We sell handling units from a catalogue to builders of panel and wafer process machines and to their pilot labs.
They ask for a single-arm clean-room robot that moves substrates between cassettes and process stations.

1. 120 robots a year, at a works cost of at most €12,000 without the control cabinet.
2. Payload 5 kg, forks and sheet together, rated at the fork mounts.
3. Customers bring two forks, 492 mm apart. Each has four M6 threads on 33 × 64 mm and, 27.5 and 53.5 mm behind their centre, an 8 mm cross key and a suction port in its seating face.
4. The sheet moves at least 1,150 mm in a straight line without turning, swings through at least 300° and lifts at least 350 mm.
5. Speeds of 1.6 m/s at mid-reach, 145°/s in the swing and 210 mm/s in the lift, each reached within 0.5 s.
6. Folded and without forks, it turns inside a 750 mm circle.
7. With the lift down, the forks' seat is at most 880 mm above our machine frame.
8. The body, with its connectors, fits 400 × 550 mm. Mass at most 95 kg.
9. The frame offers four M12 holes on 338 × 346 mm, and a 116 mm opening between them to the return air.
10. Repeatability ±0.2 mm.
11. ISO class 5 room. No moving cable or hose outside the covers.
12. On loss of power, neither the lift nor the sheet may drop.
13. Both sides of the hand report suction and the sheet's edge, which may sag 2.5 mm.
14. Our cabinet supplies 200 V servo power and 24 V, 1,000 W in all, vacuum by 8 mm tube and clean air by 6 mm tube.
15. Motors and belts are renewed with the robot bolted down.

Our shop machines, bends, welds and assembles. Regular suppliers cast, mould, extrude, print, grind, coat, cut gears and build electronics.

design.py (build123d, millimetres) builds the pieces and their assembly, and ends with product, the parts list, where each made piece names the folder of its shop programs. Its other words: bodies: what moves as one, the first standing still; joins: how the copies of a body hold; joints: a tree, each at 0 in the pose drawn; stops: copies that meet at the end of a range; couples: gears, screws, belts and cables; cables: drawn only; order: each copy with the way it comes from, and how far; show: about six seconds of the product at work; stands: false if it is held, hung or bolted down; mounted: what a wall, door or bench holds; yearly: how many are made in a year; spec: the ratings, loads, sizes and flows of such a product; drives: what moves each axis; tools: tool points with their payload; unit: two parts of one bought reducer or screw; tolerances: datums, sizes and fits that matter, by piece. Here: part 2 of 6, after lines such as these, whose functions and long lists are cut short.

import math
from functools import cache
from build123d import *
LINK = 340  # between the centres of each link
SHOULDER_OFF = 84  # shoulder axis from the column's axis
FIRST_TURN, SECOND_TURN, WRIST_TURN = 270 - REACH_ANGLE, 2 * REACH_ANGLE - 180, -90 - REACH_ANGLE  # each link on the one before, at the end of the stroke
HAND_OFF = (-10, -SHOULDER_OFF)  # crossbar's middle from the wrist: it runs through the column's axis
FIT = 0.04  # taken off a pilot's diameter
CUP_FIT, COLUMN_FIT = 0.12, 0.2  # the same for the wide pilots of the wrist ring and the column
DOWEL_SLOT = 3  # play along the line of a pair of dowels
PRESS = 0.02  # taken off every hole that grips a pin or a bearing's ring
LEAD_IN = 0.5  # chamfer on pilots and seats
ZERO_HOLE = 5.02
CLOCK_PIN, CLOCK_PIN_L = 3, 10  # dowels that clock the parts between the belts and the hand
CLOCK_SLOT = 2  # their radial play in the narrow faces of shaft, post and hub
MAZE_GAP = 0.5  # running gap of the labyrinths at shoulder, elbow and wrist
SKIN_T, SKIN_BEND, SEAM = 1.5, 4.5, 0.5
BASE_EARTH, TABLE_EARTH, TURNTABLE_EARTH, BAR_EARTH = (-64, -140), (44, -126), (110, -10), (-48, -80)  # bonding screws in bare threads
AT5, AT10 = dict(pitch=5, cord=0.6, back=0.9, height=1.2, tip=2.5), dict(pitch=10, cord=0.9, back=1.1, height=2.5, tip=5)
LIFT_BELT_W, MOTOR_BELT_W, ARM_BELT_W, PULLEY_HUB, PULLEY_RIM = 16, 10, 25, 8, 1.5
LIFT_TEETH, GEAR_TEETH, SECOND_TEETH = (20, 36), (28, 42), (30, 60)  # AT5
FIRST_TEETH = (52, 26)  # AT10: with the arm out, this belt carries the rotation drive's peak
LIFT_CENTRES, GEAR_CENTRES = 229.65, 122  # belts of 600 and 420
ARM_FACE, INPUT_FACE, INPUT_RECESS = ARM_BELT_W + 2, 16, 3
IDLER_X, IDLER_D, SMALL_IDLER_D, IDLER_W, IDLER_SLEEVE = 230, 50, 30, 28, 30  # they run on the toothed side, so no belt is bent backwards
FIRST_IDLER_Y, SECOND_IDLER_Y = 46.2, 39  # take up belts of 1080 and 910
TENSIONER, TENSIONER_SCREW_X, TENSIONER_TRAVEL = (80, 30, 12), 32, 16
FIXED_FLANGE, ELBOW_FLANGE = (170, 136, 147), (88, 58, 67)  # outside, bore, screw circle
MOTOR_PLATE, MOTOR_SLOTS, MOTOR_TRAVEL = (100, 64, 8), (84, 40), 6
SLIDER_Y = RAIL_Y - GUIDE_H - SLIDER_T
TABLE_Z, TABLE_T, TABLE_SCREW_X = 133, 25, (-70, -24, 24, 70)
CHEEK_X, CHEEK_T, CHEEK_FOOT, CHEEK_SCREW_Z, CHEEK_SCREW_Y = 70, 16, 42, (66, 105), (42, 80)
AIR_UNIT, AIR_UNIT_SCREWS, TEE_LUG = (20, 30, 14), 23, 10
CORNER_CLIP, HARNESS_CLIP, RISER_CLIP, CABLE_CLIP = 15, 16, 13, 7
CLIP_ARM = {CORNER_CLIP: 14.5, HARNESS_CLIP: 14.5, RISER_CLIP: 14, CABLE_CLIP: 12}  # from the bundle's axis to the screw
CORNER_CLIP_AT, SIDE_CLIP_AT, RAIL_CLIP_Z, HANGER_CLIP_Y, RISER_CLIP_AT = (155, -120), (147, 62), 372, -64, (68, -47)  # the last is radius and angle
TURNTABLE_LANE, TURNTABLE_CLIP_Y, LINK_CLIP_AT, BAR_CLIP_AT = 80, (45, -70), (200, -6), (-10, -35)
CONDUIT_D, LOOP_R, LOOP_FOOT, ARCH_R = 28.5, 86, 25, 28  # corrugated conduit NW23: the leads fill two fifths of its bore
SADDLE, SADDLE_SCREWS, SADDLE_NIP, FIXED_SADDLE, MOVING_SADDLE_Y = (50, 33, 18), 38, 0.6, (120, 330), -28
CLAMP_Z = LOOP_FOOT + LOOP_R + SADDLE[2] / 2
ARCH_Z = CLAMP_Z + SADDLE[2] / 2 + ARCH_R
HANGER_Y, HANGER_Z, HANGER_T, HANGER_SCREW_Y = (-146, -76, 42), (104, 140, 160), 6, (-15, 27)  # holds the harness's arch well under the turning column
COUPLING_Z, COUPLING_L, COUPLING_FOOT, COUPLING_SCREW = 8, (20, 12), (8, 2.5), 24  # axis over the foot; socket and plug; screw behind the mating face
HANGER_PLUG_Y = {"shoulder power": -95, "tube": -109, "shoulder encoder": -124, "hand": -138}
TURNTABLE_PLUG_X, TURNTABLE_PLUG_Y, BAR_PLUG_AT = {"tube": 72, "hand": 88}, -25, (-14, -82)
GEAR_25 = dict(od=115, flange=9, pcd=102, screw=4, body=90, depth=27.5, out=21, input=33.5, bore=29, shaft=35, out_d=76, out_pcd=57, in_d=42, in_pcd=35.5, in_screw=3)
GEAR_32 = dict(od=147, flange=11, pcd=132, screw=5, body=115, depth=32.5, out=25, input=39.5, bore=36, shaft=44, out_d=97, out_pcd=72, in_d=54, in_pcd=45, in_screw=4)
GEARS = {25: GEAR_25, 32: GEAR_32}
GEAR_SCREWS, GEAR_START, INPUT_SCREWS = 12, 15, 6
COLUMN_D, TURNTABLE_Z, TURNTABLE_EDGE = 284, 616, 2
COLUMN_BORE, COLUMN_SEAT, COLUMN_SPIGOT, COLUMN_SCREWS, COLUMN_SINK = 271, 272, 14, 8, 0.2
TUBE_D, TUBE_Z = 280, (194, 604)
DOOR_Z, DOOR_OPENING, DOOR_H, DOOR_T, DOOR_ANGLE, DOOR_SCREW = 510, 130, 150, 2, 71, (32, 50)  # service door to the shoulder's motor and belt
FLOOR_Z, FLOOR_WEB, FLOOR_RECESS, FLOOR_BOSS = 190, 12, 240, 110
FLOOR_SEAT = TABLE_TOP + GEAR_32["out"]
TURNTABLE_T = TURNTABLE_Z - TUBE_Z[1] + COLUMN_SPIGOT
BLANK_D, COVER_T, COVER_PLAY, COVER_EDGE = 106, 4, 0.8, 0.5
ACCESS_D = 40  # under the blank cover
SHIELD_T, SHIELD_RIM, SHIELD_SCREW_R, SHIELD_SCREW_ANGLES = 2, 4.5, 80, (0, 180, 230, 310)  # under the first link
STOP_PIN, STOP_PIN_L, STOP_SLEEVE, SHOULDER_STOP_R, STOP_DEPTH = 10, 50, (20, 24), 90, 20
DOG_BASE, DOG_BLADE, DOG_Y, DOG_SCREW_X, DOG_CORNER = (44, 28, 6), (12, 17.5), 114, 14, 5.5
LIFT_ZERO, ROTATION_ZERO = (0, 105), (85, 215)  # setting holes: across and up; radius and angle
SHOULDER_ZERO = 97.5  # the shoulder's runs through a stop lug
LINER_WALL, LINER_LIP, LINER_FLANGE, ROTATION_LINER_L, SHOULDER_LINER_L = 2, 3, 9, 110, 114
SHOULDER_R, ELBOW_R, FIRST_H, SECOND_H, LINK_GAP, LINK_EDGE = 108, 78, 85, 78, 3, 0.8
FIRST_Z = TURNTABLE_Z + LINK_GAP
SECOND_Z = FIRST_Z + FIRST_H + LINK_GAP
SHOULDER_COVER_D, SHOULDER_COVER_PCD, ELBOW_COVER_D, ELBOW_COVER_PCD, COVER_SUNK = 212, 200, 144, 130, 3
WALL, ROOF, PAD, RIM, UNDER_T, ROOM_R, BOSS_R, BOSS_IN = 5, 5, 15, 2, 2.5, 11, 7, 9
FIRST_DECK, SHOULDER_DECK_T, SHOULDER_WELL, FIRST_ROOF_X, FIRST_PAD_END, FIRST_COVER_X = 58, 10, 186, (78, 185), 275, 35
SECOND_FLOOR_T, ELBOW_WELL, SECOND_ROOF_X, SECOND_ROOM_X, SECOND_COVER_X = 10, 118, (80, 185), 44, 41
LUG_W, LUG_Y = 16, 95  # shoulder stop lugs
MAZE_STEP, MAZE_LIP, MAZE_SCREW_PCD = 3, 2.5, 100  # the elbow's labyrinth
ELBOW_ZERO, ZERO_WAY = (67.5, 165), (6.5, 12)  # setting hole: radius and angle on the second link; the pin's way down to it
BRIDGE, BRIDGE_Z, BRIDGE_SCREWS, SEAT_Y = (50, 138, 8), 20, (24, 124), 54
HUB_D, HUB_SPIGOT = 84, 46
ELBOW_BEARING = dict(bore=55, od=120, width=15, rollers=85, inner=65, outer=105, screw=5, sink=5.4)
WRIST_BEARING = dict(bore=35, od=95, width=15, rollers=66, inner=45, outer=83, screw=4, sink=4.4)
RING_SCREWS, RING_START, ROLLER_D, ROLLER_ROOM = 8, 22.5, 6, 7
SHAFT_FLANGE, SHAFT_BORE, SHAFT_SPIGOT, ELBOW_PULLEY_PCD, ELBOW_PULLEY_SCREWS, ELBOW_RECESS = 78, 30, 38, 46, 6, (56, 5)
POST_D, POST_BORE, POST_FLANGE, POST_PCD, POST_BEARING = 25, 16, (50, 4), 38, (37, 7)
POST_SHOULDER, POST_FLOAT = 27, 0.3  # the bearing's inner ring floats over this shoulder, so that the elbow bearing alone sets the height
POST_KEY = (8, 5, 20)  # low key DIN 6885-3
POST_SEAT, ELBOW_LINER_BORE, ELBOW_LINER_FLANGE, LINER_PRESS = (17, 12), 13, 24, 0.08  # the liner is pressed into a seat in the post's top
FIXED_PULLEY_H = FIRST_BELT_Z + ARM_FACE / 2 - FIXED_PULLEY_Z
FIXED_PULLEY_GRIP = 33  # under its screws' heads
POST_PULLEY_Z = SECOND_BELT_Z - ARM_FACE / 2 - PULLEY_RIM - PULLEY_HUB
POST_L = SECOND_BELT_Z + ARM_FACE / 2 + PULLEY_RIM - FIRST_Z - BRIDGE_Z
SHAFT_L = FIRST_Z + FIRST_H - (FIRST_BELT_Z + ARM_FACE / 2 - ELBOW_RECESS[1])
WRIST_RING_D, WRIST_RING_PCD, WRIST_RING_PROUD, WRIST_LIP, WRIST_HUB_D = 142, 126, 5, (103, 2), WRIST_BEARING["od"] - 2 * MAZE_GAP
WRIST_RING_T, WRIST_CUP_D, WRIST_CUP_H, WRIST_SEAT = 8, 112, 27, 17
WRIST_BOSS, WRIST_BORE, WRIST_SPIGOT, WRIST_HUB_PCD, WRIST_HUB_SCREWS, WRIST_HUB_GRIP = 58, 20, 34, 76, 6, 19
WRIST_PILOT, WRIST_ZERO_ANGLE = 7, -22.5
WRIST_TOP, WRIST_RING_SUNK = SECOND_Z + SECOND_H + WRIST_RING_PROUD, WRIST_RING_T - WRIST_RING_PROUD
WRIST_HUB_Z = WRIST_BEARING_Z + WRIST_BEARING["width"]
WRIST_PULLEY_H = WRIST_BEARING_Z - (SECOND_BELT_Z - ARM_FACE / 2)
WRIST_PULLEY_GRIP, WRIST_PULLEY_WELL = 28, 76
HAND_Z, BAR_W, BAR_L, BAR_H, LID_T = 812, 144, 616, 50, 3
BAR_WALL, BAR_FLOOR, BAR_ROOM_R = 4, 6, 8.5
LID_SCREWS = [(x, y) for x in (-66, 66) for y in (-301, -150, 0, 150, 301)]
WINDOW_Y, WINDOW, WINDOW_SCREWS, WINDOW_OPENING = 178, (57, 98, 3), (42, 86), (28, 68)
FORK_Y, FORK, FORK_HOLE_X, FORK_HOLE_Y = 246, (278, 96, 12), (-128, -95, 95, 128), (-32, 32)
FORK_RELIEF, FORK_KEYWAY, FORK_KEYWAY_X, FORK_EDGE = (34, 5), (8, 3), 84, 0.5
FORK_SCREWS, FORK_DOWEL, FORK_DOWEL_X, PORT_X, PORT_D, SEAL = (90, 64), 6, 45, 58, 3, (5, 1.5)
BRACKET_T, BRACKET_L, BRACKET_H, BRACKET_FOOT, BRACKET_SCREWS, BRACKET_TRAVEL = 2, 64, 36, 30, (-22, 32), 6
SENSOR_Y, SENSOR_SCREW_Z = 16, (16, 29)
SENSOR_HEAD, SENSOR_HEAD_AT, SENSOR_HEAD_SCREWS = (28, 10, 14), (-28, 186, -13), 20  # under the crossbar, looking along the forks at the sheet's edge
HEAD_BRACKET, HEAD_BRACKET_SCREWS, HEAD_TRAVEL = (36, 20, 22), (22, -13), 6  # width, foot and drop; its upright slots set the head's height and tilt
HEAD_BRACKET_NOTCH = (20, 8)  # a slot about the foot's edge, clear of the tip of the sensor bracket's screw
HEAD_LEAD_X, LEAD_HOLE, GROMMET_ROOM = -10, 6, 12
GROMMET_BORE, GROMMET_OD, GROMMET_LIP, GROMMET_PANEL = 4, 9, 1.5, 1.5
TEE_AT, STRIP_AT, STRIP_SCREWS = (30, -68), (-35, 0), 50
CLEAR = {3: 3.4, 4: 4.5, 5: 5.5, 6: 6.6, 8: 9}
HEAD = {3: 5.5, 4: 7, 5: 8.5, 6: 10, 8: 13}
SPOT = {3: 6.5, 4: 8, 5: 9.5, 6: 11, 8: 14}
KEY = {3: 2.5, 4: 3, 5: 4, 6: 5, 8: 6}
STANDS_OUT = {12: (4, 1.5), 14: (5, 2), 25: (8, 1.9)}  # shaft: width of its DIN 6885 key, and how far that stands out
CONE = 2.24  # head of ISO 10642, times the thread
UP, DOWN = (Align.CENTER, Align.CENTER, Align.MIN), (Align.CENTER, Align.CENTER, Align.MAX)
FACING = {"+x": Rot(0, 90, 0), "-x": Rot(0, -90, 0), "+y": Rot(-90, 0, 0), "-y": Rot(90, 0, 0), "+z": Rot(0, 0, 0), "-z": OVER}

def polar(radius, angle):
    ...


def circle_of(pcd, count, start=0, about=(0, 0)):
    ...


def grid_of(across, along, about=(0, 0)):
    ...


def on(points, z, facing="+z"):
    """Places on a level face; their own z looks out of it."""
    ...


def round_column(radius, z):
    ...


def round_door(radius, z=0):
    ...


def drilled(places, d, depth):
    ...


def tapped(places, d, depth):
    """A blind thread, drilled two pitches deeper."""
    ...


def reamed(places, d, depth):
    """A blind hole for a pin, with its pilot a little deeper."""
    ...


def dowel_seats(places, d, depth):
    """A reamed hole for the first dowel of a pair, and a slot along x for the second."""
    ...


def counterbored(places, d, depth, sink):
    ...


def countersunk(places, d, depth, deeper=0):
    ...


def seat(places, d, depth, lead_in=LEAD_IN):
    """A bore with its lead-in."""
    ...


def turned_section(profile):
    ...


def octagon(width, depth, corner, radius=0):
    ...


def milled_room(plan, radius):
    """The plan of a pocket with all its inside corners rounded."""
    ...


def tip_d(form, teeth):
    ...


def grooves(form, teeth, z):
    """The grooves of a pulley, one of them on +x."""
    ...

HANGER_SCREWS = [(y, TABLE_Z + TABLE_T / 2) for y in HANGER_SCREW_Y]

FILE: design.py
def make_cheek():
    """A gusset under the table, lying flat: its square corner is the origin, x runs forward and y down."""
    length, height = SLIDER_Y, TABLE_Z - CHEEK_FOOT
    with BuildPart() as cheek:
        with BuildSketch():
            Polygon((0, 0), (length, 0), (length, 15), (24, height), (0, height), align=None)
        extrude(amount=CHEEK_T / 2, both=True)
        tapped(on([(0, TABLE_Z - z) for z in CHEEK_SCREW_Z], 0, "-x"), 6, 14)
        tapped(on([(SLIDER_Y - y, 0) for y in CHEEK_SCREW_Y], 0, "-y"), 6, 14)
    return cheek.part


def make_harness_hanger():
    """Hangs on the table's right edge, and carries the conduit's moving end, the clip after it and the plugs; x runs back, y is the height."""
    (front, step, back), (low, middle, high) = HANGER_Y, HANGER_Z
    with BuildPart() as hanger:
        with BuildSketch() as plan:
            Polygon((front, low), (back, low), (back, high), (step, high), (step, middle), (front, middle), align=None)
            fillet(plan.vertices(), 4)
        extrude(amount=HANGER_T)
        countersunk(on(HANGER_SCREWS, HANGER_T), 5, HANGER_T)
        drilled(on([(MOVING_SADDLE_Y + s * SADDLE_SCREWS / 2, CLAMP_Z) for s in (-1, 1)] + [(HANGER_CLIP_Y, ARCH_Z - CLIP_ARM[HARNESS_CLIP])], HANGER_T), 5, HANGER_T)
        drilled(on([(y, low + COUPLING_SCREW) for y in HANGER_PLUG_Y.values()], HANGER_T), 3, HANGER_T)
    return hanger.part


def make_conduit_saddle():
    """Presses the conduit, which runs along z, onto the face y = 0."""
    with BuildPart() as saddle:
        with BuildSketch():
            Rectangle(*SADDLE[:2], align=(Align.CENTER, Align.MIN))
            SlotOverall(2 * (CONDUIT_D - SADDLE_NIP), CONDUIT_D, rotation=90, mode=Mode.SUBTRACT)
        extrude(amount=SADDLE[2] / 2, both=True)
        drilled(on([(s * SADDLE_SCREWS / 2, SADDLE[1]) for s in (-1, 1)], 0, "+y"), CLEAR[5], SADDLE[1])
    return saddle.part


# ================================================================ column
def input_pulley_profile(size):
    gear, tip = GEARS[size], tip_d(AT5, GEAR_TEETH[1])
    low = INPUT_RECESS - INPUT_FACE
    return [(gear["bore"], low, 0.3), (tip, low), (tip, INPUT_RECESS), (gear["in_d"], INPUT_RECESS, LEAD_IN), (gear["in_d"], 0), (gear["bore"], 0, 0.3)]


def input_pulley(size):
    """Its recess seats on the reducer's input end at z = 0."""
    gear, low = GEARS[size], INPUT_RECESS - INPUT_FACE
    with BuildPart() as pulley:
        revolve(turned_section(input_pulley_profile(size)), Axis.Z)
        extrude(grooves(AT5, GEAR_TEETH[1], low), INPUT_FACE, mode=Mode.SUBTRACT)
        drilled(on(circle_of(gear["in_pcd"], INPUT_SCREWS), 0), CLEAR[gear["in_screw"]], -low)
    return pulley.part


def make_rotation_input_pulley():
    return input_pulley(32)


def make_shoulder_input_pulley():
    return input_pulley(25)


ROTATION_LINER_D, SHOULDER_LINER_D = GEAR_32["bore"] - 2, GEAR_25["bore"] - 2
FLOOR_UNDER, FLOOR_LIP = FLOOR_Z - FLOOR_SEAT, TUBE_Z[0] - FLOOR_SEAT
FLOOR_TOP = FLOOR_UNDER + FLOOR_WEB
COLUMN_FLOOR = [(ROTATION_LINER_D, 3), (GEAR_32["shaft"] + 6, 3), (GEAR_32["shaft"] + 6, 0), (GEAR_32["out_d"], 0), (GEAR_32["out_d"], -2, LEAD_IN), (FLOOR_BOSS, -2, 0.5),
                (FLOOR_BOSS, FLOOR_UNDER), (TUBE_D, FLOOR_UNDER, 1), (TUBE_D, FLOOR_LIP), (COLUMN_SEAT - COLUMN_FIT, FLOOR_LIP), (COLUMN_SEAT - COLUMN_FIT, FLOOR_LIP + COLUMN_SPIGOT, 1),
                (FLOOR_RECESS, FLOOR_LIP + COLUMN_SPIGOT, 0.5), (FLOOR_RECESS, FLOOR_TOP), (ROTATION_LINER_D, FLOOR_TOP, LEAD_IN)]


def liner_screws(d):
    return circle_of(d + LINER_FLANGE, 2)


DOG_SCREWS = [(s * DOG_SCREW_X, DOG_Y) for s in (-1, 1)]


def dog_plan(play, z=0):
    with BuildSketch(Plane.XY.offset(z)) as plan:
        with Locations((0, DOG_Y)):
            RectangleRounded(DOG_BASE[0] + play, DOG_BASE[1] + play, DOG_CORNER + play / 2)
    return plan.sketch


def make_rotation_dog():
    """Its base lies in a pocket of the column's floor, flush at z = 0; the blade meets the buffer just past either end of the swing."""
    with BuildPart() as dog:
        extrude(dog_plan(-0.1), DOG_BASE[2])
        with Locations((0, DOG_Y, 0)):
            Box(DOG_BLADE[0], DOG_BASE[1] - 0.1, DOG_BLADE[1], align=DOWN)
        drilled(on(DOG_SCREWS, DOG_BASE[2]), 6, DOG_BASE[2])
    return dog.part


def make_column_floor():
    """Seats on the rotation reducer's output at z = 0."""
    with BuildPart() as floor:
        revolve(turned_section(COLUMN_FLOOR), Axis.Z)
        drilled(on(circle_of(GEAR_32["out_pcd"], GEAR_SCREWS), FLOOR_TOP), CLEAR[5], FLOOR_TOP)
        extrude(dog_plan(0, FLOOR_UNDER), DOG_BASE[2], mode=Mode.SUBTRACT)
        drilled(on(DOG_SCREWS, FLOOR_TOP), CLEAR[6], FLOOR_WEB)
        drilled(on([polar(*ROTATION_ZERO)], FLOOR_TOP), ZERO_HOLE, FLOOR_WEB)
        tapped(on(liner_screws(ROTATION_LINER_D), FLOOR_TOP), 3, 7)
        tapped(round_column(COLUMN_SEAT / 2, FLOOR_LIP + COLUMN_SPIGOT / 2), 5, 11.5)
    return floor.part


TUBE_L = TUBE_Z[1] - TUBE_Z[0]
COLUMN_TUBE = [(COLUMN_SEAT, 0, 1), (TUBE_D, 0, 0.3), (TUBE_D, TUBE_L, 0.3), (COLUMN_SEAT, TUBE_L, 1), (COLUMN_SEAT, TUBE_L - COLUMN_SPIGOT - 1), (COLUMN_BORE, TUBE_L - COLUMN_SPIGOT - 2),
               (COLUMN_BORE, COLUMN_SPIGOT + 2), (COLUMN_SEAT, COLUMN_SPIGOT + 1)]


def door_opening():
    with BuildSketch(Plane.YZ) as opening:
        with Locations((0, DOOR_Z - TUBE_Z[0])):
            RectangleRounded(DOOR_OPENING, DOOR_OPENING, 12)
    return opening.sketch


def make_column_tube():
    """Its door looks along +x."""
    with BuildPart() as tube:
        revolve(turned_section(COLUMN_TUBE), Axis.Z)
        for z in (COLUMN_SPIGOT / 2, TUBE_L - COLUMN_SPIGOT / 2):
            countersunk(round_column(TUBE_D / 2 + 1, z), 5, 9, COLUMN_SINK + 1)
        extrude(door_opening(), TUBE_D, mode=Mode.SUBTRACT)
        drilled(round_door(TUBE_D / 2 + 1, DOOR_Z - TUBE_Z[0]), 3, 9)
    return tube.part


def make_column_door():
    """Rolled to the tube, and flush with the turntable's rim."""
    with BuildPart() as door:
        with BuildSketch(Plane.XZ.rotated((0, 0, -DOOR_ANGLE / 2))):
            with Locations(((TUBE_D + DOOR_T) / 2, 0)):
                Rectangle(DOOR_T, DOOR_H)
        revolve(axis=Axis.Z, revolution_arc=DOOR_ANGLE)
        countersunk(round_door(TUBE_D / 2 + DOOR_T + 1), 3, 2 * DOOR_T, 1)
    return door.part


TURNTABLE_LIP = TUBE_Z[1] - TURNTABLE_Z
TURNTABLE = [(0, -TURNTABLE_T), (COLUMN_SEAT - COLUMN_FIT, -TURNTABLE_T, 1), (COLUMN_SEAT - COLUMN_FIT, TURNTABLE_LIP), (COLUMN_D, TURNTABLE_LIP), (COLUMN_D, 0, TURNTABLE_EDGE), (0, 0)]
SHOULDER_AT, BLANK_AT = (0, SHOULDER_OFF), (0, -SHOULDER_OFF)
SHOULDER_MOTOR_AT, SHOULDER_STOP_AT = (0, SHOULDER_OFF - GEAR_CENTRES), (0, SHOULDER_OFF - SHOULDER_STOP_R)
SHIELD_SCREWS = [(x, SHOULDER_OFF + y) for x, y in (polar(SHIELD_SCREW_R, angle) for angle in SHIELD_SCREW_ANGLES)]
SHOULDER_ZERO_SEAT = circle_of(2 * SHOULDER_ZERO, 1, FIRST_TURN + 90, SHOULDER_AT)


def make_turntable():
    """Its top is z = 0. The blank cover closes the place of a second arm, and a hole through which the motor's belt is plucked."""
    with BuildPart() as table:
        revolve(turned_section(TURNTABLE), Axis.Z)
        seat(on([SHOULDER_AT], 0), GEAR_25["body"], TURNTABLE_T)
        tapped(on(circle_of(GEAR_25["pcd"], GEAR_SCREWS, GEAR_START, SHOULDER_AT), 0), 4, 9.5)
        drilled(on([BLANK_AT], 0), BLANK_D + COVER_PLAY, COVER_T)
        drilled(on([BLANK_AT], 0), ACCESS_D, TURNTABLE_T)
        tapped(on(circle_of(GEAR_25["out_pcd"], 4, 0, BLANK_AT), -COVER_T), 4, 10)
        reamed(on([SHOULDER_STOP_AT], 0), STOP_PIN - PRESS, STOP_DEPTH)
        tapped(on(SHIELD_SCREWS, 0), 3, 7)
        tapped(on(grid_of(*MOTOR_SLOTS, about=SHOULDER_MOTOR_AT), -TURNTABLE_T, "-z"), 6, 14)
        reamed(on(SHOULDER_ZERO_SEAT, 0), ZERO_HOLE, 10)
        tapped(on([(TURNTABLE_LANE + CLIP_ARM[d], y) for d, y in zip((RISER_CLIP, CABLE_CLIP), TURNTABLE_CLIP_Y)], -TURNTABLE_T, "-z"), 5, 9)
        tapped(on([TURNTABLE_EARTH], -TURNTABLE_T, "-z"), 4, 9)
        tapped(on([(x, TURNTABLE_PLUG_Y + COUPLING_SCREW) for x in TURNTABLE_PLUG_X.values()], -TURNTABLE_T, "-z"), 3, 7)
        tapped(round_column(COLUMN_SEAT / 2, TURNTABLE_LIP - COLUMN_SPIGOT / 2), 5, 11.5)
    return table.part


SHIELD_D, SHIELD_H, SHIELD_BORE, SHIELD_ZERO = 2 * (SHOULDER_R - RIM - MAZE_GAP), LINK_GAP + UNDER_T - MAZE_GAP, GEAR_25["od"] + 0.2, 6


def make_shoulder_shield():
    """A dish on the turntable. Its rim stands up inside the first link's, as a labyrinth, and keeps the belt's dust in."""
    with BuildPart() as shield:
        with Locations(SHOULDER_AT):
            Cylinder(SHIELD_D / 2, SHIELD_H, align=UP)
        drilled(on([SHOULDER_AT], SHIELD_H), SHIELD_D - 2 * SHIELD_RIM, SHIELD_H - SHIELD_T)
        drilled(on([SHOULDER_AT], SHIELD_T), SHIELD_BORE, SHIELD_T)
        drilled(on([SHOULDER_STOP_AT], SHIELD_T), STOP_PIN + 1, SHIELD_T)
        drilled(on(SHOULDER_ZERO_SEAT, SHIELD_T), SHIELD_ZERO, SHIELD_T)
        countersunk(on(SHIELD_SCREWS, SHIELD_T), 3, SHIELD_T)
    return shield.part


def round_cover(d, pcd, start):
    with BuildPart() as cover:
        Cylinder(d / 2, COVER_T, align=UP)
        chamfer(cover.edges().group_by(Axis.Z)[-1], COVER_EDGE)
        countersunk(on(circle_of(pcd, 4, start), COVER_T), 4, COVER_T)
    return cover.part


def make_blank_cover():
    return round_cover(BLANK_D, GEAR_25["out_pcd"], 0)


def liner_profile(d, length):
    bore, flange = d - 2 * LINER_WALL, d + 2 * LINER_FLANGE
    return [(bore, -length, 0.8), (d - 0.15, -length, 0.5), (d - 0.15, 0), (flange, 0), (flange, LINER_LIP, 0.3), (bore, LINER_LIP, 1)]


def cable_liner(d, length):
    """A sleeve that keeps the cables off a reducer's spinning bore; it slides into a bore of d and is screwed down."""
    with BuildPart() as liner:
        revolve(turned_section(liner_profile(d, length)), Axis.Z)
        drilled(on(liner_screws(d), LINER_LIP), CLEAR[3], LINER_LIP)
    return liner.part


def make_rotation_liner():
    return cable_liner(ROTATION_LINER_D, ROTATION_LINER_L)


def make_shoulder_liner():
    return cable_liner(SHOULDER_LINER_D, SHOULDER_LINER_L)


FIXED_TIP, FIXED_FACE_Z = tip_d(AT10, FIRST_TEETH[0]), FIXED_PULLEY_H - ARM_FACE
FIXED_PULLEY = [(GEAR_25["body"], 0, 1), (GEAR_25["od"], 0, 0.5), (GEAR_25["od"], FIXED_FACE_Z), (FIXED_TIP, FIXED_FACE_Z), (FIXED_TIP, FIXED_PULLEY_H, LEAD_IN),
                (FIXED_FLANGE[1], FIXED_PULLEY_H, 0.5), (FIXED_FLANGE[1], FIXED_PULLEY_GRIP), (GEAR_25["body"], FIXED_PULLEY_GRIP, 0.5)]
SHOULDER_RING = circle_of(GEAR_25["pcd"], GEAR_SCREWS, GEAR_START)
REDUCER_SCREWS, FIXED_PULLEY_SCREWS = SHOULDER_RING[::3], [p for k, p in enumerate(SHOULDER_RING) if k % 3]
FIXED_FLANGE_SCREWS, ELBOW_FLANGE_SCREWS = circle_of(FIXED_FLANGE[2], 4, 45), circle_of(ELBOW_FLANGE[2], 3)


def make_shoulder_pulley():
    """Stands still on the shoulder reducer's flange. Four of the flange's screws lie free inside it; the other eight hold both."""
    with BuildPart() as pulley:
        revolve(turned_section(FIXED_PULLEY), Axis.Z)
        extrude(grooves(AT10, FIRST_TEETH[0], FIXED_FACE_Z), ARM_FACE, mode=Mode.SUBTRACT)
        drilled(on(FIXED_PULLEY_SCREWS, FIXED_PULLEY_GRIP), CLEAR[4], FIXED_PULLEY_GRIP)
        drilled(on(REDUCER_SCREWS, FIXED_PULLEY_GRIP), SPOT[4], FIXED_PULLEY_GRIP)
        tapped(on(FIXED_FLANGE_SCREWS, FIXED_FACE_Z, "-z"), 3, 6)
    return pulley.part


def belt_flange(sizes, screws):
    with BuildPart() as disc:
        Cylinder(sizes[0] / 2, PULLEY_RIM, align=UP)
        drilled(on([(0, 0)], PULLEY_RIM), sizes[1], PULLEY_RIM)
        drilled(on(screws, PULLEY_RIM), CLEAR[3], PULLEY_RIM)
    return disc.part


def make_shoulder_pulley_flange():
    """The belt is laid on it and meshed in full view, before the first link goes on."""
    return belt_flange(FIXED_FLANGE, FIXED_FLANGE_SCREWS)


# ================================================================ links
HUB_Z = TURNTABLE_Z + GEAR_25["out"]
HUB_H = FIRST_Z + FIRST_DECK - HUB_Z
SHOULDER_HUB = [(SHOULDER_LINER_D, 3), (GEAR_25["shaft"] + 5, 3), (GEAR_25["shaft"] + 5, 0), (GEAR_25["out_d"], 0), (GEAR_25["out_d"], -2, LEAD_IN), (HUB_D, -2, 0.5), (HUB_D, HUB_H, 0.5),
                (HUB_SPIGOT - FIT, HUB_H), (HUB_SPIGOT - FIT, HUB_H + 4, LEAD_IN), (SHOULDER_LINER_D, HUB_H + 4, LEAD_IN)]


def make_shoulder_hub():
    with BuildPart() as hub:
        revolve(turned_section(SHOULDER_HUB), Axis.Z)
        drilled(on(circle_of(GEAR_25["out_pcd"], GEAR_SCREWS, GEAR_START), HUB_H), CLEAR[4], HUB_H)
        tapped(on(liner_screws(SHOULDER_LINER_D), HUB_H + 4), 3, 7)
    return hub.part


def link_plan(near, far):
    """Two round ends, LINK apart, joined by their tangents."""
    angle = math.degrees(math.acos((near - far) / LINK))
    (x0, y0), (x1, y1) = polar(near, angle), polar(far, angle)
    with BuildSketch() as plan:
        with BuildLine():
            ThreePointArc((x0, y0), (-near, 0), (x0, -y0))
            Line((x0, -y0), (LINK + x1, -y1))
            ThreePointArc((LINK + x1, -y1), (LINK + far, 0), (LINK + x1, y1))
            Line((LINK + x1, y1), (x0, y0))
        make_face()
    return plan.sketch


def flank_bosses(near, far, x):
    slope = math.asin((near - far) / LINK)
    y = round((near - BOSS_IN) / math.cos(slope) - x * math.tan(slope), 1)
    return [(x, -y), (x, y)]


def tip_bosses(angle):
    x, y = polar(ELBOW_R - BOSS_IN, angle)
    return [(LINK + x, -y), (LINK + x, y)]


FIRST_COVER_SCREWS = flank_bosses(SHOULDER_R, ELBOW_R, 62)[:1] + flank_bosses(SHOULDER_R, ELBOW_R, 280) + tip_bosses(25)
SECOND_COVER_SCREWS = flank_bosses(ELBOW_R, ELBOW_R, 115) + flank_bosses(ELBOW_R, ELBOW_R, 290) + tip_bosses(22.5)
FAR = (LINK, 0)
LINK_CLIP_SCREW = (LINK_CLIP_AT[0], LINK_CLIP_AT[1] + CLIP_ARM[CABLE_CLIP])
MAZE_D, MAZE_SCREWS = ELBOW_BEARING["od"] + 2 * (MAZE_GAP + MAZE_LIP), circle_of(MAZE_SCREW_PCD, 3, 60)
PULLEY_CLOCK, LINK_CLOCK, POST_CLOCK = polar(ELBOW_PULLEY_PCD / 2, 180 / ELBOW_PULLEY_SCREWS), (ELBOW_BEARING["inner"] / 2, 0), (POST_PCD / 2, 0)


def link_room(near, bosses, span=(-LINK, 2 * LINK), lugs=False, seats=False):
    """The plan of a link's hollow between two x, round its screw bosses, stop lugs and bridge seats."""
    with BuildSketch() as plan:
        add(link_plan(near - WALL, ELBOW_R - WALL))
        with Locations(*bosses):
            Circle(BOSS_R, mode=Mode.SUBTRACT)
        if lugs:
            with Locations(*[(0, s * (LUG_Y + near) / 2) for s in (-1, 1)]):
                SlotCenterToCenter(near - LUG_Y, LUG_W, rotation=90, mode=Mode.SUBTRACT)
        if seats:
            with Locations(*[(LINK, s * (SEAT_Y + 20)) for s in (-1, 1)]):
                RectangleRounded(BRIDGE[0] - 6, 40, 6, mode=Mode.SUBTRACT)
        with Locations((sum(span) / 2, 0)):
            Rectangle(span[1] - span[0], 2 * near, mode=Mode.INTERSECT)
    return milled_room(plan.sketch, ROOM_R)


def under_plan(near, inset, start=-LINK, end=2 * LINK):
    with BuildSketch() as plan:
        add(link_plan(near - inset, ELBOW_R - inset))
        with Locations(((start + end) / 2, 0)):
            Rectangle(end - start, 2 * near, mode=Mode.INTERSECT)
    return plan.sketch


def tensioner_screws(y):
    return [(IDLER_X + i * TENSIONER_SCREW_X, j * y) for j in (-1, 1) for i in (-1, 1)]


def first_link_rooms():
    """The steps of the hollow, each with its depth from the underside."""
    return {"cover recess": (under_plan(SHOULDER_R, RIM), UNDER_T),
            "hollow to the bridge seats": (link_room(SHOULDER_R, FIRST_COVER_SCREWS, lugs=True), BRIDGE_Z),
            "hollow to the decks": (link_room(SHOULDER_R, FIRST_COVER_SCREWS, lugs=True, seats=True), FIRST_DECK),
            "hollow to the tensioner pad": (link_room(SHOULDER_R, FIRST_COVER_SCREWS, (FIRST_ROOF_X[0], FIRST_PAD_END)), FIRST_H - PAD),
            "hollow to the roof": (link_room(SHOULDER_R, FIRST_COVER_SCREWS, FIRST_ROOF_X), FIRST_H - ROOF)}


def second_link_rooms():
    return {"cover recess": (milled_room(under_plan(ELBOW_R, RIM, SECOND_COVER_X), ROOM_R), UNDER_T),
            "hollow to the tensioner pad": (link_room(ELBOW_R, SECOND_COVER_SCREWS, (SECOND_ROOM_X, 2 * LINK)), SECOND_H - PAD),
            "hollow to the roof": (link_room(ELBOW_R, SECOND_COVER_SCREWS, SECOND_ROOF_X), SECOND_H - ROOF)}

def make_first_link():
    """Hollow from below, with a well over the shoulder and the elbow bearing's seat in its top."""
    ring, rooms = ELBOW_BEARING, first_link_rooms()
    with BuildPart() as link:
        extrude(link_plan(SHOULDER_R, ELBOW_R), FIRST_H)
        chamfer(link.edges().group_by(Axis.Z)[-1], LINK_EDGE)
        for room, depth in rooms.values():
            extrude(room, depth, dir=(0, 0, 1), mode=Mode.SUBTRACT)
        drilled(on([(0, 0)], FIRST_H), SHOULDER_COVER_D + COVER_PLAY, COVER_SUNK)
        drilled(on([(0, 0)], FIRST_H), SHOULDER_WELL, FIRST_H - FIRST_DECK - SHOULDER_DECK_T)
        seat(on([(0, 0)], FIRST_DECK, "-z"), HUB_SPIGOT, SHOULDER_DECK_T)
        drilled(on(circle_of(GEAR_25["out_pcd"], GEAR_SCREWS, GEAR_START), FIRST_DECK + SHOULDER_DECK_T), CLEAR[4], SHOULDER_DECK_T)
        tapped(on(circle_of(SHOULDER_COVER_PCD, 4, 45), FIRST_H - COVER_SUNK), 4, 10)
        drilled(on([(0, SHOULDER_ZERO)], FIRST_H), ZERO_WAY[0], FIRST_H - UNDER_T - ZERO_WAY[1])
        drilled(on([(0, SHOULDER_ZERO)], FIRST_H), ZERO_HOLE, FIRST_H)
        drilled(on([FAR], FIRST_H), MAZE_D + 2 * MAZE_GAP, MAZE_STEP)
        seat(on([FAR], FIRST_H - MAZE_STEP), ring["od"], ring["width"] - MAZE_STEP)
        reamed(on(circle_of(2 * ELBOW_ZERO[0], 1, ELBOW_ZERO[1] + SECOND_TURN, FAR), FIRST_H), ZERO_HOLE, 8)
        drilled(on([FAR], FIRST_H), ring["rollers"] + ROLLER_ROOM, FIRST_H - FIRST_DECK)
        drilled(on(circle_of(ring["outer"], RING_SCREWS, RING_START, FAR), FIRST_H - ring["width"]), 5, FIRST_H - ring["width"] - FIRST_DECK)
        tapped(on(grid_of(*BRIDGE_SCREWS, about=FAR), BRIDGE_Z, "-z"), 5, 10)
        tapped(on(tensioner_screws(FIRST_IDLER_Y) + [LINK_CLIP_SCREW], FIRST_H - PAD, "-z"), 5, 11)
        tapped(on(FIRST_COVER_SCREWS, UNDER_T, "-z"), 3, 7)
    return link.part


def make_second_link():
    """Hollow from below, with a floor and a well at the elbow and the wrist ring's seat in its top."""
    ring, sunk, rooms = ELBOW_BEARING, WRIST_RING_SUNK, second_link_rooms()
    with BuildPart() as link:
        extrude(link_plan(ELBOW_R, ELBOW_R), SECOND_H)
        chamfer(link.edges().group_by(Axis.Z)[-1], LINK_EDGE)
        for room, depth in rooms.values():
            extrude(room, depth, dir=(0, 0, 1), mode=Mode.SUBTRACT)
        drilled(on([(0, 0)], SECOND_H), ELBOW_COVER_D + COVER_PLAY, COVER_SUNK)
        drilled(on([(0, 0)], SECOND_H), ELBOW_WELL, SECOND_H - SECOND_FLOOR_T)
        seat(on([(0, 0)], 0, "-z"), ring["bore"], SECOND_FLOOR_T)
        drilled(on(circle_of(ring["inner"], RING_SCREWS, RING_START), SECOND_FLOOR_T), CLEAR[5], SECOND_FLOOR_T)
        drilled(on([LINK_CLOCK], SECOND_FLOOR_T), CLOCK_PIN - PRESS, SECOND_FLOOR_T)
        drilled(on([polar(*ELBOW_ZERO)], SECOND_H), ZERO_WAY[0], SECOND_H - ZERO_WAY[1])
        drilled(on([polar(*ELBOW_ZERO)], SECOND_H), ZERO_HOLE, SECOND_H)
        tapped(on(MAZE_SCREWS, 0, "-z"), 3, 7)
        tapped(on(circle_of(ELBOW_COVER_PCD, 4), SECOND_H - COVER_SUNK), 4, 10)
        drilled(on([FAR], SECOND_H), WRIST_RING_D + COVER_PLAY, sunk)
        seat(on([FAR], SECOND_H - sunk), WRIST_CUP_D, PAD - sunk)
        drilled(on(circle_of(WRIST_RING_PCD, RING_SCREWS, 0, FAR), SECOND_H - sunk), 4, PAD - sunk)
        tapped(on(tensioner_screws(SECOND_IDLER_Y) + [LINK_CLIP_SCREW], SECOND_H - PAD, "-z"), 5, 11)
        tapped(on(SECOND_COVER_SCREWS, UNDER_T, "-z"), 3, 7)
    return link.part


def make_shoulder_cover():
    return round_cover(SHOULDER_COVER_D, SHOULDER_COVER_PCD, 45)


def make_elbow_cover():
    return round_cover(ELBOW_COVER_D, ELBOW_COVER_PCD, 0)


UNDER_INSET = RIM + COVER_PLAY / 2


def make_first_link_cover():
    with BuildPart() as cover:
        extrude(under_plan(SHOULDER_R, UNDER_INSET, start=FIRST_COVER_X), UNDER_T)
        drilled(on([(0, 0)], UNDER_T), SHIELD_D + 2 * COVER_PLAY, UNDER_T)
        countersunk(on(FIRST_COVER_SCREWS, 0, "-z"), 3, UNDER_T)
    return cover.part


def make_second_link_cover():
    with BuildPart() as cover:
        extrude(milled_room(under_plan(ELBOW_R, UNDER_INSET, SECOND_COVER_X + COVER_PLAY / 2), ROOM_R), UNDER_T, dir=(0, 0, 1))
        drilled(on([(0, 0)], UNDER_T), MAZE_D + COVER_PLAY, UNDER_T)
        countersunk(on(SECOND_COVER_SCREWS, 0, "-z"), 3, UNDER_T)
    return cover.part


MAZE_T, MAZE_BORE = LINK_GAP - MAZE_GAP, SHAFT_FLANGE + 0.2


def make_elbow_labyrinth():
    """Its z = 0 lies under the second link. It covers the elbow bearing, and its lip runs in a groove round the bearing's outer ring."""
    with BuildPart() as dish:
        Cylinder(MAZE_D / 2, MAZE_T + MAZE_STEP, align=DOWN)
        drilled(on([(0, 0)], -MAZE_T - MAZE_STEP, "-z"), MAZE_D - 2 * MAZE_LIP, MAZE_STEP)
        drilled(on([(0, 0)], 0), MAZE_BORE, MAZE_T)
        countersunk(on(MAZE_SCREWS, -MAZE_T, "-z"), 3, MAZE_T)
    return dish.part


def make_tensioner_block():
    """Its z = 0 lies on the link's pad; the idler's screw goes into the middle."""
    with BuildPart() as block:
        with BuildSketch():
            RectangleRounded(*TENSIONER[:2], 3)
            with Locations(*[(s * TENSIONER_SCREW_X, 0) for s in (-1, 1)]):
                SlotCenterToCenter(TENSIONER_TRAVEL, CLEAR[5], rotation=90, mode=Mode.SUBTRACT)
        extrude(amount=TENSIONER[2])
        drilled(on([(0, 0)], TENSIONER[2]), 6, TENSIONER[2])
    return block.part


ELBOW_SHAFT = [(SHAFT_BORE, -SHAFT_L - 6, 0.5), (SHAFT_SPIGOT - FIT, -SHAFT_L - 6, LEAD_IN), (SHAFT_SPIGOT - FIT, -SHAFT_L), (ELBOW_BEARING["bore"] - FIT, -SHAFT_L, 1), (ELBOW_BEARING["bore"] - FIT, 0),
               (SHAFT_FLANGE, 0), (SHAFT_FLANGE, LINK_GAP, 0.3), (ELBOW_BEARING["bore"] - FIT, LINK_GAP), (ELBOW_BEARING["bore"] - FIT, LINK_GAP + POST_BEARING[1], LEAD_IN),
               (POST_BEARING[0] - PRESS, LINK_GAP + POST_BEARING[1], LEAD_IN), (POST_BEARING[0] - PRESS, LINK_GAP), (SHAFT_BORE, LINK_GAP)]
SHAFT_SLOT_DEPTH = CLOCK_PIN_L / 2 + 1


def clock_slot(point, z=0, play=CLOCK_SLOT):
    """Radial, so that the dowel clocks the piece and the pilot alone centres it."""
    with BuildSketch(Plane.XY.offset(z)) as slot:
        with Locations(point):
            SlotCenterToCenter(play, CLOCK_PIN, rotation=math.degrees(math.atan2(point[1], point[0])))
    return slot.sketch


def make_elbow_shaft():
    """Its flange lies on the elbow bearing's inner ring at z = 0, and carries the second link."""
    with BuildPart() as shaft:
        revolve(turned_section(ELBOW_SHAFT), Axis.Z)
        drilled(on(circle_of(ELBOW_BEARING["inner"], RING_SCREWS, RING_START), LINK_GAP), CLEAR[5], LINK_GAP)
        tapped(on(circle_of(ELBOW_PULLEY_PCD, ELBOW_PULLEY_SCREWS), -SHAFT_L, "-z"), 4, 9.5)
        extrude(clock_slot(PULLEY_CLOCK, -SHAFT_L), SHAFT_SLOT_DEPTH, mode=Mode.SUBTRACT)
        extrude(clock_slot(LINK_CLOCK, play=DOWEL_SLOT), LINK_GAP, mode=Mode.SUBTRACT)
    return shaft.part


ELBOW_TIP, ELBOW_WEB = tip_d(AT10, FIRST_TEETH[1]), ARM_FACE - ELBOW_RECESS[1]
ELBOW_PULLEY = [(SHAFT_SPIGOT, 0, LEAD_IN), (ELBOW_TIP, 0, LEAD_IN), (ELBOW_TIP, ARM_FACE), (ELBOW_RECESS[0], ARM_FACE, LEAD_IN), (ELBOW_RECESS[0], ELBOW_WEB), (SHAFT_SPIGOT, ELBOW_WEB, LEAD_IN)]


def make_elbow_pulley():
    with BuildPart() as pulley:
        revolve(turned_section(ELBOW_PULLEY), Axis.Z)
        extrude(grooves(AT10, FIRST_TEETH[1], 0), ARM_FACE, mode=Mode.SUBTRACT)
        drilled(on(circle_of(ELBOW_PULLEY_PCD, ELBOW_PULLEY_SCREWS), ELBOW_WEB), CLEAR[4], ELBOW_WEB)
        reamed(on([PULLEY_CLOCK], ELBOW_WEB), CLOCK_PIN - PRESS, CLOCK_PIN_L / 2)
        tapped(on(ELBOW_FLANGE_SCREWS, ARM_FACE) + on(ELBOW_FLANGE_SCREWS, 0, "-z"), 3, 6)
    return pulley.part


def make_pulley_flange():
    return belt_flange(ELBOW_FLANGE, ELBOW_FLANGE_SCREWS)


POST_SHOULDER_Z = SECOND_Z - POST_FLOAT - FIRST_Z - BRIDGE_Z
ELBOW_POST = [(POST_BORE, -3, LEAD_IN), (POST_D - FIT, -3, LEAD_IN), (POST_D - FIT, 0), (POST_FLANGE[0], 0, 0.3), (POST_FLANGE[0], POST_FLANGE[1], 0.3), (POST_SHOULDER, POST_FLANGE[1]),
              (POST_SHOULDER, POST_SHOULDER_Z, 0.3), (POST_D, POST_SHOULDER_Z), (POST_D, POST_L, LEAD_IN), (POST_SEAT[0], POST_L, LEAD_IN), (POST_SEAT[0], POST_L - POST_SEAT[1]), (POST_BORE, POST_L - POST_SEAT[1], 0.3)]
POST_KEY_TOP = POST_D / 2 + STANDS_OUT[POST_D][1]
POST_KEY_SEAT = Pos(POST_KEY_TOP - POST_KEY[1], 0, POST_PULLEY_Z - FIRST_Z - BRIDGE_Z + POST_KEY[2] / 2) * FACING["+x"]


def key_plan(key, place):
    with BuildSketch(Plane(place)) as plan:
        SlotOverall(key[2], key[0])
    return plan.sketch


def make_elbow_post():
    """Stands on the bridge at z = 0; its key holds the post pulley against the wrist's torque."""
    with BuildPart() as post:
        revolve(turned_section(ELBOW_POST), Axis.Z)
        drilled(on(circle_of(POST_PCD, 4, 45), 0, "-z"), 4, POST_FLANGE[1])
        extrude(clock_slot(POST_CLOCK), POST_FLANGE[1], mode=Mode.SUBTRACT)
        extrude(key_plan(POST_KEY, POST_KEY_SEAT), POST_KEY[1], mode=Mode.SUBTRACT)
    return post.part


ELBOW_LINER_L, ELBOW_LINER_MOUTH = POST_L + 3, ELBOW_LINER_BORE + 1.4
ELBOW_LINER = [(ELBOW_LINER_BORE, 1.2 - ELBOW_LINER_L), (ELBOW_LINER_MOUTH, -ELBOW_LINER_L), (POST_BORE - 0.2, -ELBOW_LINER_L, 0.3), (POST_BORE - 0.2, 1 - POST_SEAT[1]),
               (POST_SEAT[0] + LINER_PRESS, 3 - POST_SEAT[1]), (POST_SEAT[0] + LINER_PRESS, 0), (ELBOW_LINER_FLANGE, 0), (ELBOW_LINER_FLANGE, LINER_LIP, 0.3), (ELBOW_LINER_BORE, LINER_LIP, 2.5)]


def make_elbow_liner():
    """Lines the whole post, from its top at z = 0; the leads swing round its flared mouth."""
    with BuildPart() as liner:
        revolve(turned_section(ELBOW_LINER), Axis.Z)
    return liner.part


def make_post_bridge():
    with BuildPart() as bridge:
        with BuildSketch():
            add(octagon(*BRIDGE[:2], 6))
        extrude(amount=-BRIDGE[2])
        seat(on([(0, 0)], 0), POST_D, BRIDGE[2])
        countersunk(on(circle_of(POST_PCD, 4, 45), -BRIDGE[2], "-z"), 4, BRIDGE[2])
        drilled(on(grid_of(*BRIDGE_SCREWS), 0), CLEAR[5], BRIDGE[2])
        drilled(on([POST_CLOCK], 0), CLOCK_PIN - PRESS, BRIDGE[2])
    return bridge.part


# ================================================================ wrist and hand
WRIST_RING = [(WRIST_BEARING["rollers"] + ROLLER_ROOM, -WRIST_CUP_H, 0.5), (WRIST_CUP_D - CUP_FIT, -WRIST_CUP_H, 1), (WRIST_CUP_D - CUP_FIT, -WRIST_RING_T), (WRIST_RING_D, -WRIST_RING_T, 0.3), (WRIST_RING_D, 0, 1),
              (WRIST_LIP[0], 0), (*WRIST_LIP, 0.5), (WRIST_BEARING["od"], WRIST_LIP[1], LEAD_IN), (WRIST_BEARING["od"], -WRIST_SEAT), (WRIST_BEARING["rollers"] + ROLLER_ROOM, -WRIST_SEAT)]
RING_SINK = 4.4


def make_wrist_ring():
    """Its lip stands round the hub, as a labyrinth over the bearing."""
    with BuildPart() as ring:
        revolve(turned_section(WRIST_RING), Axis.Z)
        counterbored(on(circle_of(WRIST_RING_PCD, RING_SCREWS), 0), 4, WRIST_RING_T, RING_SINK)
        drilled(on(circle_of(WRIST_BEARING["outer"], RING_SCREWS, RING_START), -WRIST_SEAT), 4, WRIST_CUP_H - WRIST_SEAT)
        drilled(on([polar(WRIST_RING_PCD / 2, WRIST_ZERO_ANGLE)], 0), ZERO_HOLE, WRIST_RING_T)
    return ring.part


WRIST_HUB_H = HAND_Z - WRIST_HUB_Z
WRIST_CLOCK, BAR_CLOCK = ((WRIST_BORE + WRIST_BEARING["bore"]) / 4, 0), polar(WRIST_HUB_PCD / 2, 180 / WRIST_HUB_SCREWS)
WRIST_PIN_DEPTH = (CLOCK_PIN_L - WRIST_BEARING["width"]) / 2 + WRIST_PILOT
WRIST_SLOT_DEPTH = WRIST_PIN_DEPTH + 1
WRIST_HUB = [(WRIST_BORE, -WRIST_PILOT, 0.5), (WRIST_BEARING["bore"] - FIT, -WRIST_PILOT, LEAD_IN), (WRIST_BEARING["bore"] - FIT, 0), (WRIST_BOSS, 0), (WRIST_BOSS, MAZE_GAP),
             (WRIST_HUB_D, MAZE_GAP, 0.3), (WRIST_HUB_D, WRIST_HUB_H, 0.5),
             (WRIST_SPIGOT - FIT, WRIST_HUB_H), (WRIST_SPIGOT - FIT, WRIST_HUB_H + 4, LEAD_IN), (WRIST_BORE, WRIST_HUB_H + 4, 1.5)]


def make_wrist_hub():
    with BuildPart() as hub:
        revolve(turned_section(WRIST_HUB), Axis.Z)
        counterbored(on(circle_of(WRIST_BEARING["inner"], RING_SCREWS, RING_START), WRIST_HUB_H), 4, WRIST_HUB_H, WRIST_HUB_H - WRIST_HUB_GRIP)
        tapped(on(circle_of(WRIST_HUB_PCD, WRIST_HUB_SCREWS), WRIST_HUB_H), 5, 12)
        extrude(clock_slot(BAR_CLOCK, WRIST_HUB_H), -WRIST_SLOT_DEPTH, mode=Mode.SUBTRACT)
        extrude(clock_slot(WRIST_CLOCK, -WRIST_PILOT), WRIST_SLOT_DEPTH, mode=Mode.SUBTRACT)
    return hub.part


WRIST_TIP = tip_d(AT5, SECOND_TEETH[1])
WRIST_PULLEY = [(WRIST_BORE, -WRIST_PULLEY_GRIP, 1.5), (WRIST_PULLEY_WELL, -WRIST_PULLEY_GRIP), (WRIST_PULLEY_WELL, -WRIST_PULLEY_H, 1), (WRIST_TIP, -WRIST_PULLEY_H, LEAD_IN), (WRIST_TIP, ARM_FACE - WRIST_PULLEY_H),
                (WRIST_BOSS, ARM_FACE - WRIST_PULLEY_H), (WRIST_BOSS, 0, 0.3), (WRIST_BEARING["bore"] - FIT, 0), (WRIST_BEARING["bore"] - FIT, WRIST_PILOT, LEAD_IN), (WRIST_BORE, WRIST_PILOT, 0.5)]


def make_wrist_pulley():
    """Hangs under the wrist bearing's inner ring, at z = 0."""
    with BuildPart() as pulley:
        revolve(turned_section(WRIST_PULLEY), Axis.Z)
        extrude(grooves(AT5, SECOND_TEETH[1], -WRIST_PULLEY_H), ARM_FACE, mode=Mode.SUBTRACT)
        drilled(on(circle_of(WRIST_BEARING["inner"], RING_SCREWS, RING_START), 0), CLEAR[4], WRIST_PULLEY_GRIP)
        reamed(on([WRIST_CLOCK], WRIST_PILOT), CLOCK_PIN - PRESS, WRIST_PIN_DEPTH)
    return pulley.part


BAR_WRIST = (-HAND_OFF[0], -HAND_OFF[1])
BAR_FORK_SCREWS = [p for s in (-1, 1) for p in grid_of(*FORK_SCREWS, about=(0, s * FORK_Y))]
BAR_FORK_DOWELS = [(i * FORK_DOWEL_X, s * FORK_Y) for s in (-1, 1) for i in (-1, 1)]
BAR_BRACKET_SCREWS = [(BRACKET_SCREWS[0], s * WINDOW_Y + j * BRACKET_SCREWS[1] / 2) for s in (-1, 1) for j in (-1, 1)]
BAR_HEADS = [(SENSOR_HEAD_AT[0], s * SENSOR_HEAD_AT[1]) for s in (-1, 1)]
BAR_GROMMETS = [(x + HEAD_LEAD_X, y) for x, y in BAR_HEADS]
HEAD_BRACKET_Y = SENSOR_HEAD_AT[1] - SENSOR_HEAD[1] / 2
BAR_HEAD_SCREWS = grid_of(HEAD_BRACKET_SCREWS[0], 2 * (HEAD_BRACKET_Y + HEAD_BRACKET_SCREWS[1]), about=(SENSOR_HEAD_AT[0], 0))
BAR_PORTS, BAR_SPARE_PORTS = ([(i * PORT_X, s * FORK_Y) for s in (-1, 1)] for i in (1, -1))  # fittings and plugs change places if the forks point the other way
BAR_STRIP_SCREWS = [(STRIP_AT[0], STRIP_AT[1] + s * STRIP_SCREWS / 2) for s in (-1, 1)]
TEE_SCREW = (TEE_AT[0] + TEE_LUG, TEE_AT[1])
LID_WINDOW_SCREWS = [p for s in (-1, 1) for p in grid_of(*WINDOW_SCREWS, about=(0, s * WINDOW_Y))]


def crossbar_room():
    with BuildSketch() as room:
        Rectangle(BAR_W - 2 * BAR_WALL, BAR_L - 2 * BAR_WALL)
        with Locations(*LID_SCREWS):
            Circle(5, mode=Mode.SUBTRACT)
    return milled_room(room.sketch, BAR_ROOM_R)


def make_crossbar():
    room = crossbar_room()
    with BuildPart() as bar:
        with BuildSketch():
            RectangleRounded(BAR_W, BAR_L, 1.5)
        extrude(amount=BAR_H)
        extrude(Pos(0, 0, BAR_FLOOR) * room, BAR_H, dir=(0, 0, 1), mode=Mode.SUBTRACT)
        seat(on([BAR_WRIST], 0, "-z"), WRIST_SPIGOT, BAR_FLOOR)
        drilled(on(circle_of(WRIST_HUB_PCD, WRIST_HUB_SCREWS, 0, BAR_WRIST) + BAR_FORK_SCREWS, BAR_FLOOR), CLEAR[5], BAR_FLOOR)
        drilled(on(BAR_FORK_DOWELS, BAR_FLOOR), FORK_DOWEL - PRESS, BAR_FLOOR)
        drilled(on([(BAR_WRIST[0] + BAR_CLOCK[0], BAR_WRIST[1] + BAR_CLOCK[1])], BAR_FLOOR), CLOCK_PIN - PRESS, BAR_FLOOR)
        drilled(on(circle_of(WRIST_RING_PCD, 1, WRIST_ZERO_ANGLE - WRIST_TURN, BAR_WRIST), BAR_FLOOR), ZERO_HOLE, BAR_FLOOR)
        drilled(on(BAR_PORTS + BAR_SPARE_PORTS + [(BAR_CLIP_AT[0] + CLIP_ARM[CABLE_CLIP], BAR_CLIP_AT[1])], BAR_FLOOR), 5, BAR_FLOOR)
        drilled(on(BAR_GROMMETS, BAR_FLOOR), LEAD_HOLE, BAR_FLOOR)
        drilled(on(BAR_GROMMETS, BAR_FLOOR), GROMMET_ROOM, BAR_FLOOR - GROMMET_PANEL)
        drilled(on(BAR_BRACKET_SCREWS + [BAR_EARTH], BAR_FLOOR), 4, BAR_FLOOR)
        drilled(on(BAR_HEAD_SCREWS + BAR_STRIP_SCREWS + [TEE_SCREW, (BAR_PLUG_AT[0], BAR_PLUG_AT[1] - COUPLING_SCREW)], BAR_FLOOR), 3, BAR_FLOOR)
        tapped(on(LID_SCREWS, BAR_H), 3, 7)
    return bar.part


def make_crossbar_lid():
    with BuildPart() as lid:
        with BuildSketch():
            RectangleRounded(BAR_W, BAR_L, 1.5)
            with Locations((0, -WINDOW_Y), (0, WINDOW_Y)):
                RectangleRounded(*WINDOW_OPENING, 2, mode=Mode.SUBTRACT)
        extrude(amount=LID_T)
        chamfer(lid.faces().sort_by(Axis.Z)[-1].outer_wire().edges(), COVER_EDGE)
        countersunk(on(LID_SCREWS, LID_T), 3, LID_T)
        drilled(on(LID_WINDOW_SCREWS, LID_T), 3, LID_T)
    return lid.part


def make_window():
    with BuildPart() as window:
        with BuildSketch():
            RectangleRounded(*WINDOW[:2], 2)
        extrude(amount=WINDOW[2])
        drilled(on(grid_of(*WINDOW_SCREWS), WINDOW[2]), 3.8, WINDOW[2])
    return window.part


SEAL_SEAT = (SEAL[0] + 2 * SEAL[1] - 0.2, 1.2)  # grips the O-ring, which so stays in while no fork is on


def make_fork_plate():
    """Its top is z = 0. A fork bolts under either end, keyed in the groove, and takes the vacuum from an O-ring port in that face."""
    with BuildPart() as plate:
        with BuildSketch():
            RectangleRounded(*FORK[:2], 1.5)
        extrude(amount=-FORK[2])
        chamfer(plate.edges().group_by(Axis.Z)[-1], FORK_EDGE)
        for x, (width, depth) in ((0, FORK_RELIEF), (-FORK_KEYWAY_X, FORK_KEYWAY), (FORK_KEYWAY_X, FORK_KEYWAY)):
            with Locations((x, 0, -FORK[2])):
                Box(width, FORK[1], depth, align=UP, mode=Mode.SUBTRACT)
        seat(on([(x, y) for x in FORK_HOLE_X for y in FORK_HOLE_Y], 0), CLEAR[6], FORK[2], 1)
        drilled(on(grid_of(*FORK_SCREWS), 0), 5, FORK[2])
        dowel_seats(on([(s * FORK_DOWEL_X, 0) for s in (-1, 1)], 0), FORK_DOWEL, FORK[2])
        ports = [(s * PORT_X, 0) for s in (-1, 1)]
        drilled(on(ports, 0), PORT_D, FORK[2])
        drilled(on(ports, 0) + on(ports, -FORK[2], "-z"), *SEAL_SEAT)
    return plate.part


def bracket_holes(side):
    """On the upright's face away from the sensor that lies on that side."""
    return [Pos(-side * BRACKET_T / 2, side * SENSOR_Y, z) * FACING["+x" if side < 0 else "-x"] for z in SENSOR_SCREW_Z]


def make_sensor_bracket():
    half = BRACKET_T / 2
    with BuildPart() as bracket:
        with BuildSketch(Plane.XZ) as section:
            Polygon((-BRACKET_FOOT, 0), (half, 0), (half, BRACKET_H), (-half, BRACKET_H), (-half, BRACKET_T), (-BRACKET_FOOT, BRACKET_T), align=None)
            for corner, radius in (((half, 0), 2 * BRACKET_T), ((-half, BRACKET_T), BRACKET_T)):
                fillet(section.vertices().sort_by_distance(corner)[0], radius)
        extrude(amount=BRACKET_L / 2, both=True)
        with BuildSketch():
            with Locations(*[(BRACKET_SCREWS[0], j * BRACKET_SCREWS[1] / 2) for j in (-1, 1)]):
                SlotCenterToCenter(BRACKET_TRAVEL, CLEAR[4], rotation=90)
        extrude(amount=BRACKET_T, mode=Mode.SUBTRACT)
        drilled(bracket_holes(-1) + bracket_holes(1), CLEAR[3], BRACKET_T)
    return bracket.part


HEAD_SLOTS = [(s * SENSOR_HEAD_SCREWS / 2, SENSOR_HEAD_AT[2]) for s in (-1, 1)]


def make_head_bracket():
    """Its foot lies under the crossbar, at z = 0, and the sensor head against the face y = 0."""
    width, foot, drop = HEAD_BRACKET
    with BuildPart() as bracket:
        with BuildSketch(Plane.YZ) as section:
            Polygon((-foot, 0), (-foot, -SKIN_T), (-SKIN_T, -SKIN_T), (-SKIN_T, -drop), (0, -drop), (0, 0), align=None)
            for corner, radius in (((0, 0), 2 * SKIN_T), ((-SKIN_T, -SKIN_T), SKIN_T)):
                fillet(section.vertices().sort_by_distance(corner)[0], radius)
        extrude(amount=width / 2, both=True)
        with BuildSketch(Plane.XZ):
            with Locations(*HEAD_SLOTS):
                SlotCenterToCenter(HEAD_TRAVEL, CLEAR[3], rotation=90)
        extrude(amount=SKIN_T, mode=Mode.SUBTRACT)
        with BuildSketch():
            with Locations((0, -foot)):
                SlotOverall(*HEAD_BRACKET_NOTCH)
        extrude(amount=-SKIN_T, mode=Mode.SUBTRACT)
        drilled(on([(s * HEAD_BRACKET_SCREWS[0] / 2, HEAD_BRACKET_SCREWS[1]) for s in (-1, 1)], 0), CLEAR[3], SKIN_T)
    return bracket.part


# ================================================================ bought: fasteners and bearings
def hexagon(across, z=0):
    with BuildSketch(Plane.XY.offset(z)) as plan:
        RegularPolygon(across / 2, 6, major_radius=False)
    return plan.sketch


@cache
def make_screw(standard, d, length):
    tip = [(0, -length), (d, -length, 0.1 * d), (d, 0)]
    with BuildPart() as screw:
        if standard == "ISO4762":
            revolve(turned_section(tip + [(HEAD[d], 0), (HEAD[d], d, 0.1 * d), (0, d)]), Axis.Z)
            extrude(hexagon(KEY[d], d), -0.55 * d, mode=Mode.SUBTRACT)
        elif standard == "ISO10642":
            revolve(turned_section(tip[:2] + [(d, -(CONE - 1) * d / 2), (CONE * d, 0), (0, 0)]), Axis.Z)
            extrude(hexagon(KEY[d] * 0.8), -0.4 * d, mode=Mode.SUBTRACT)
        else:
            revolve(turned_section(tip + [(1.9 * d, 0), (1.9 * d, 0.08 * d), (1.72 * d, 0.22 * d), (1.3 * d, 0.42 * d), (0.8 * d, 0.55 * d), (0, 0.55 * d)]), Axis.Z)
            extrude(hexagon(KEY[d] * 0.8, 0.55 * d), -0.35 * d, mode=Mode.SUBTRACT)
    return screw.part


@cache
def make_nut(d, across, height):
    with BuildPart() as nut:
        extrude(hexagon(across), height)
        Hole(d / 2)
    return nut.part


@cache
def make_sleeve(bore, d, length):
    with BuildPart() as sleeve:
        Cylinder(d / 2, length, align=UP)
        Hole(bore / 2)
    return sleeve.part
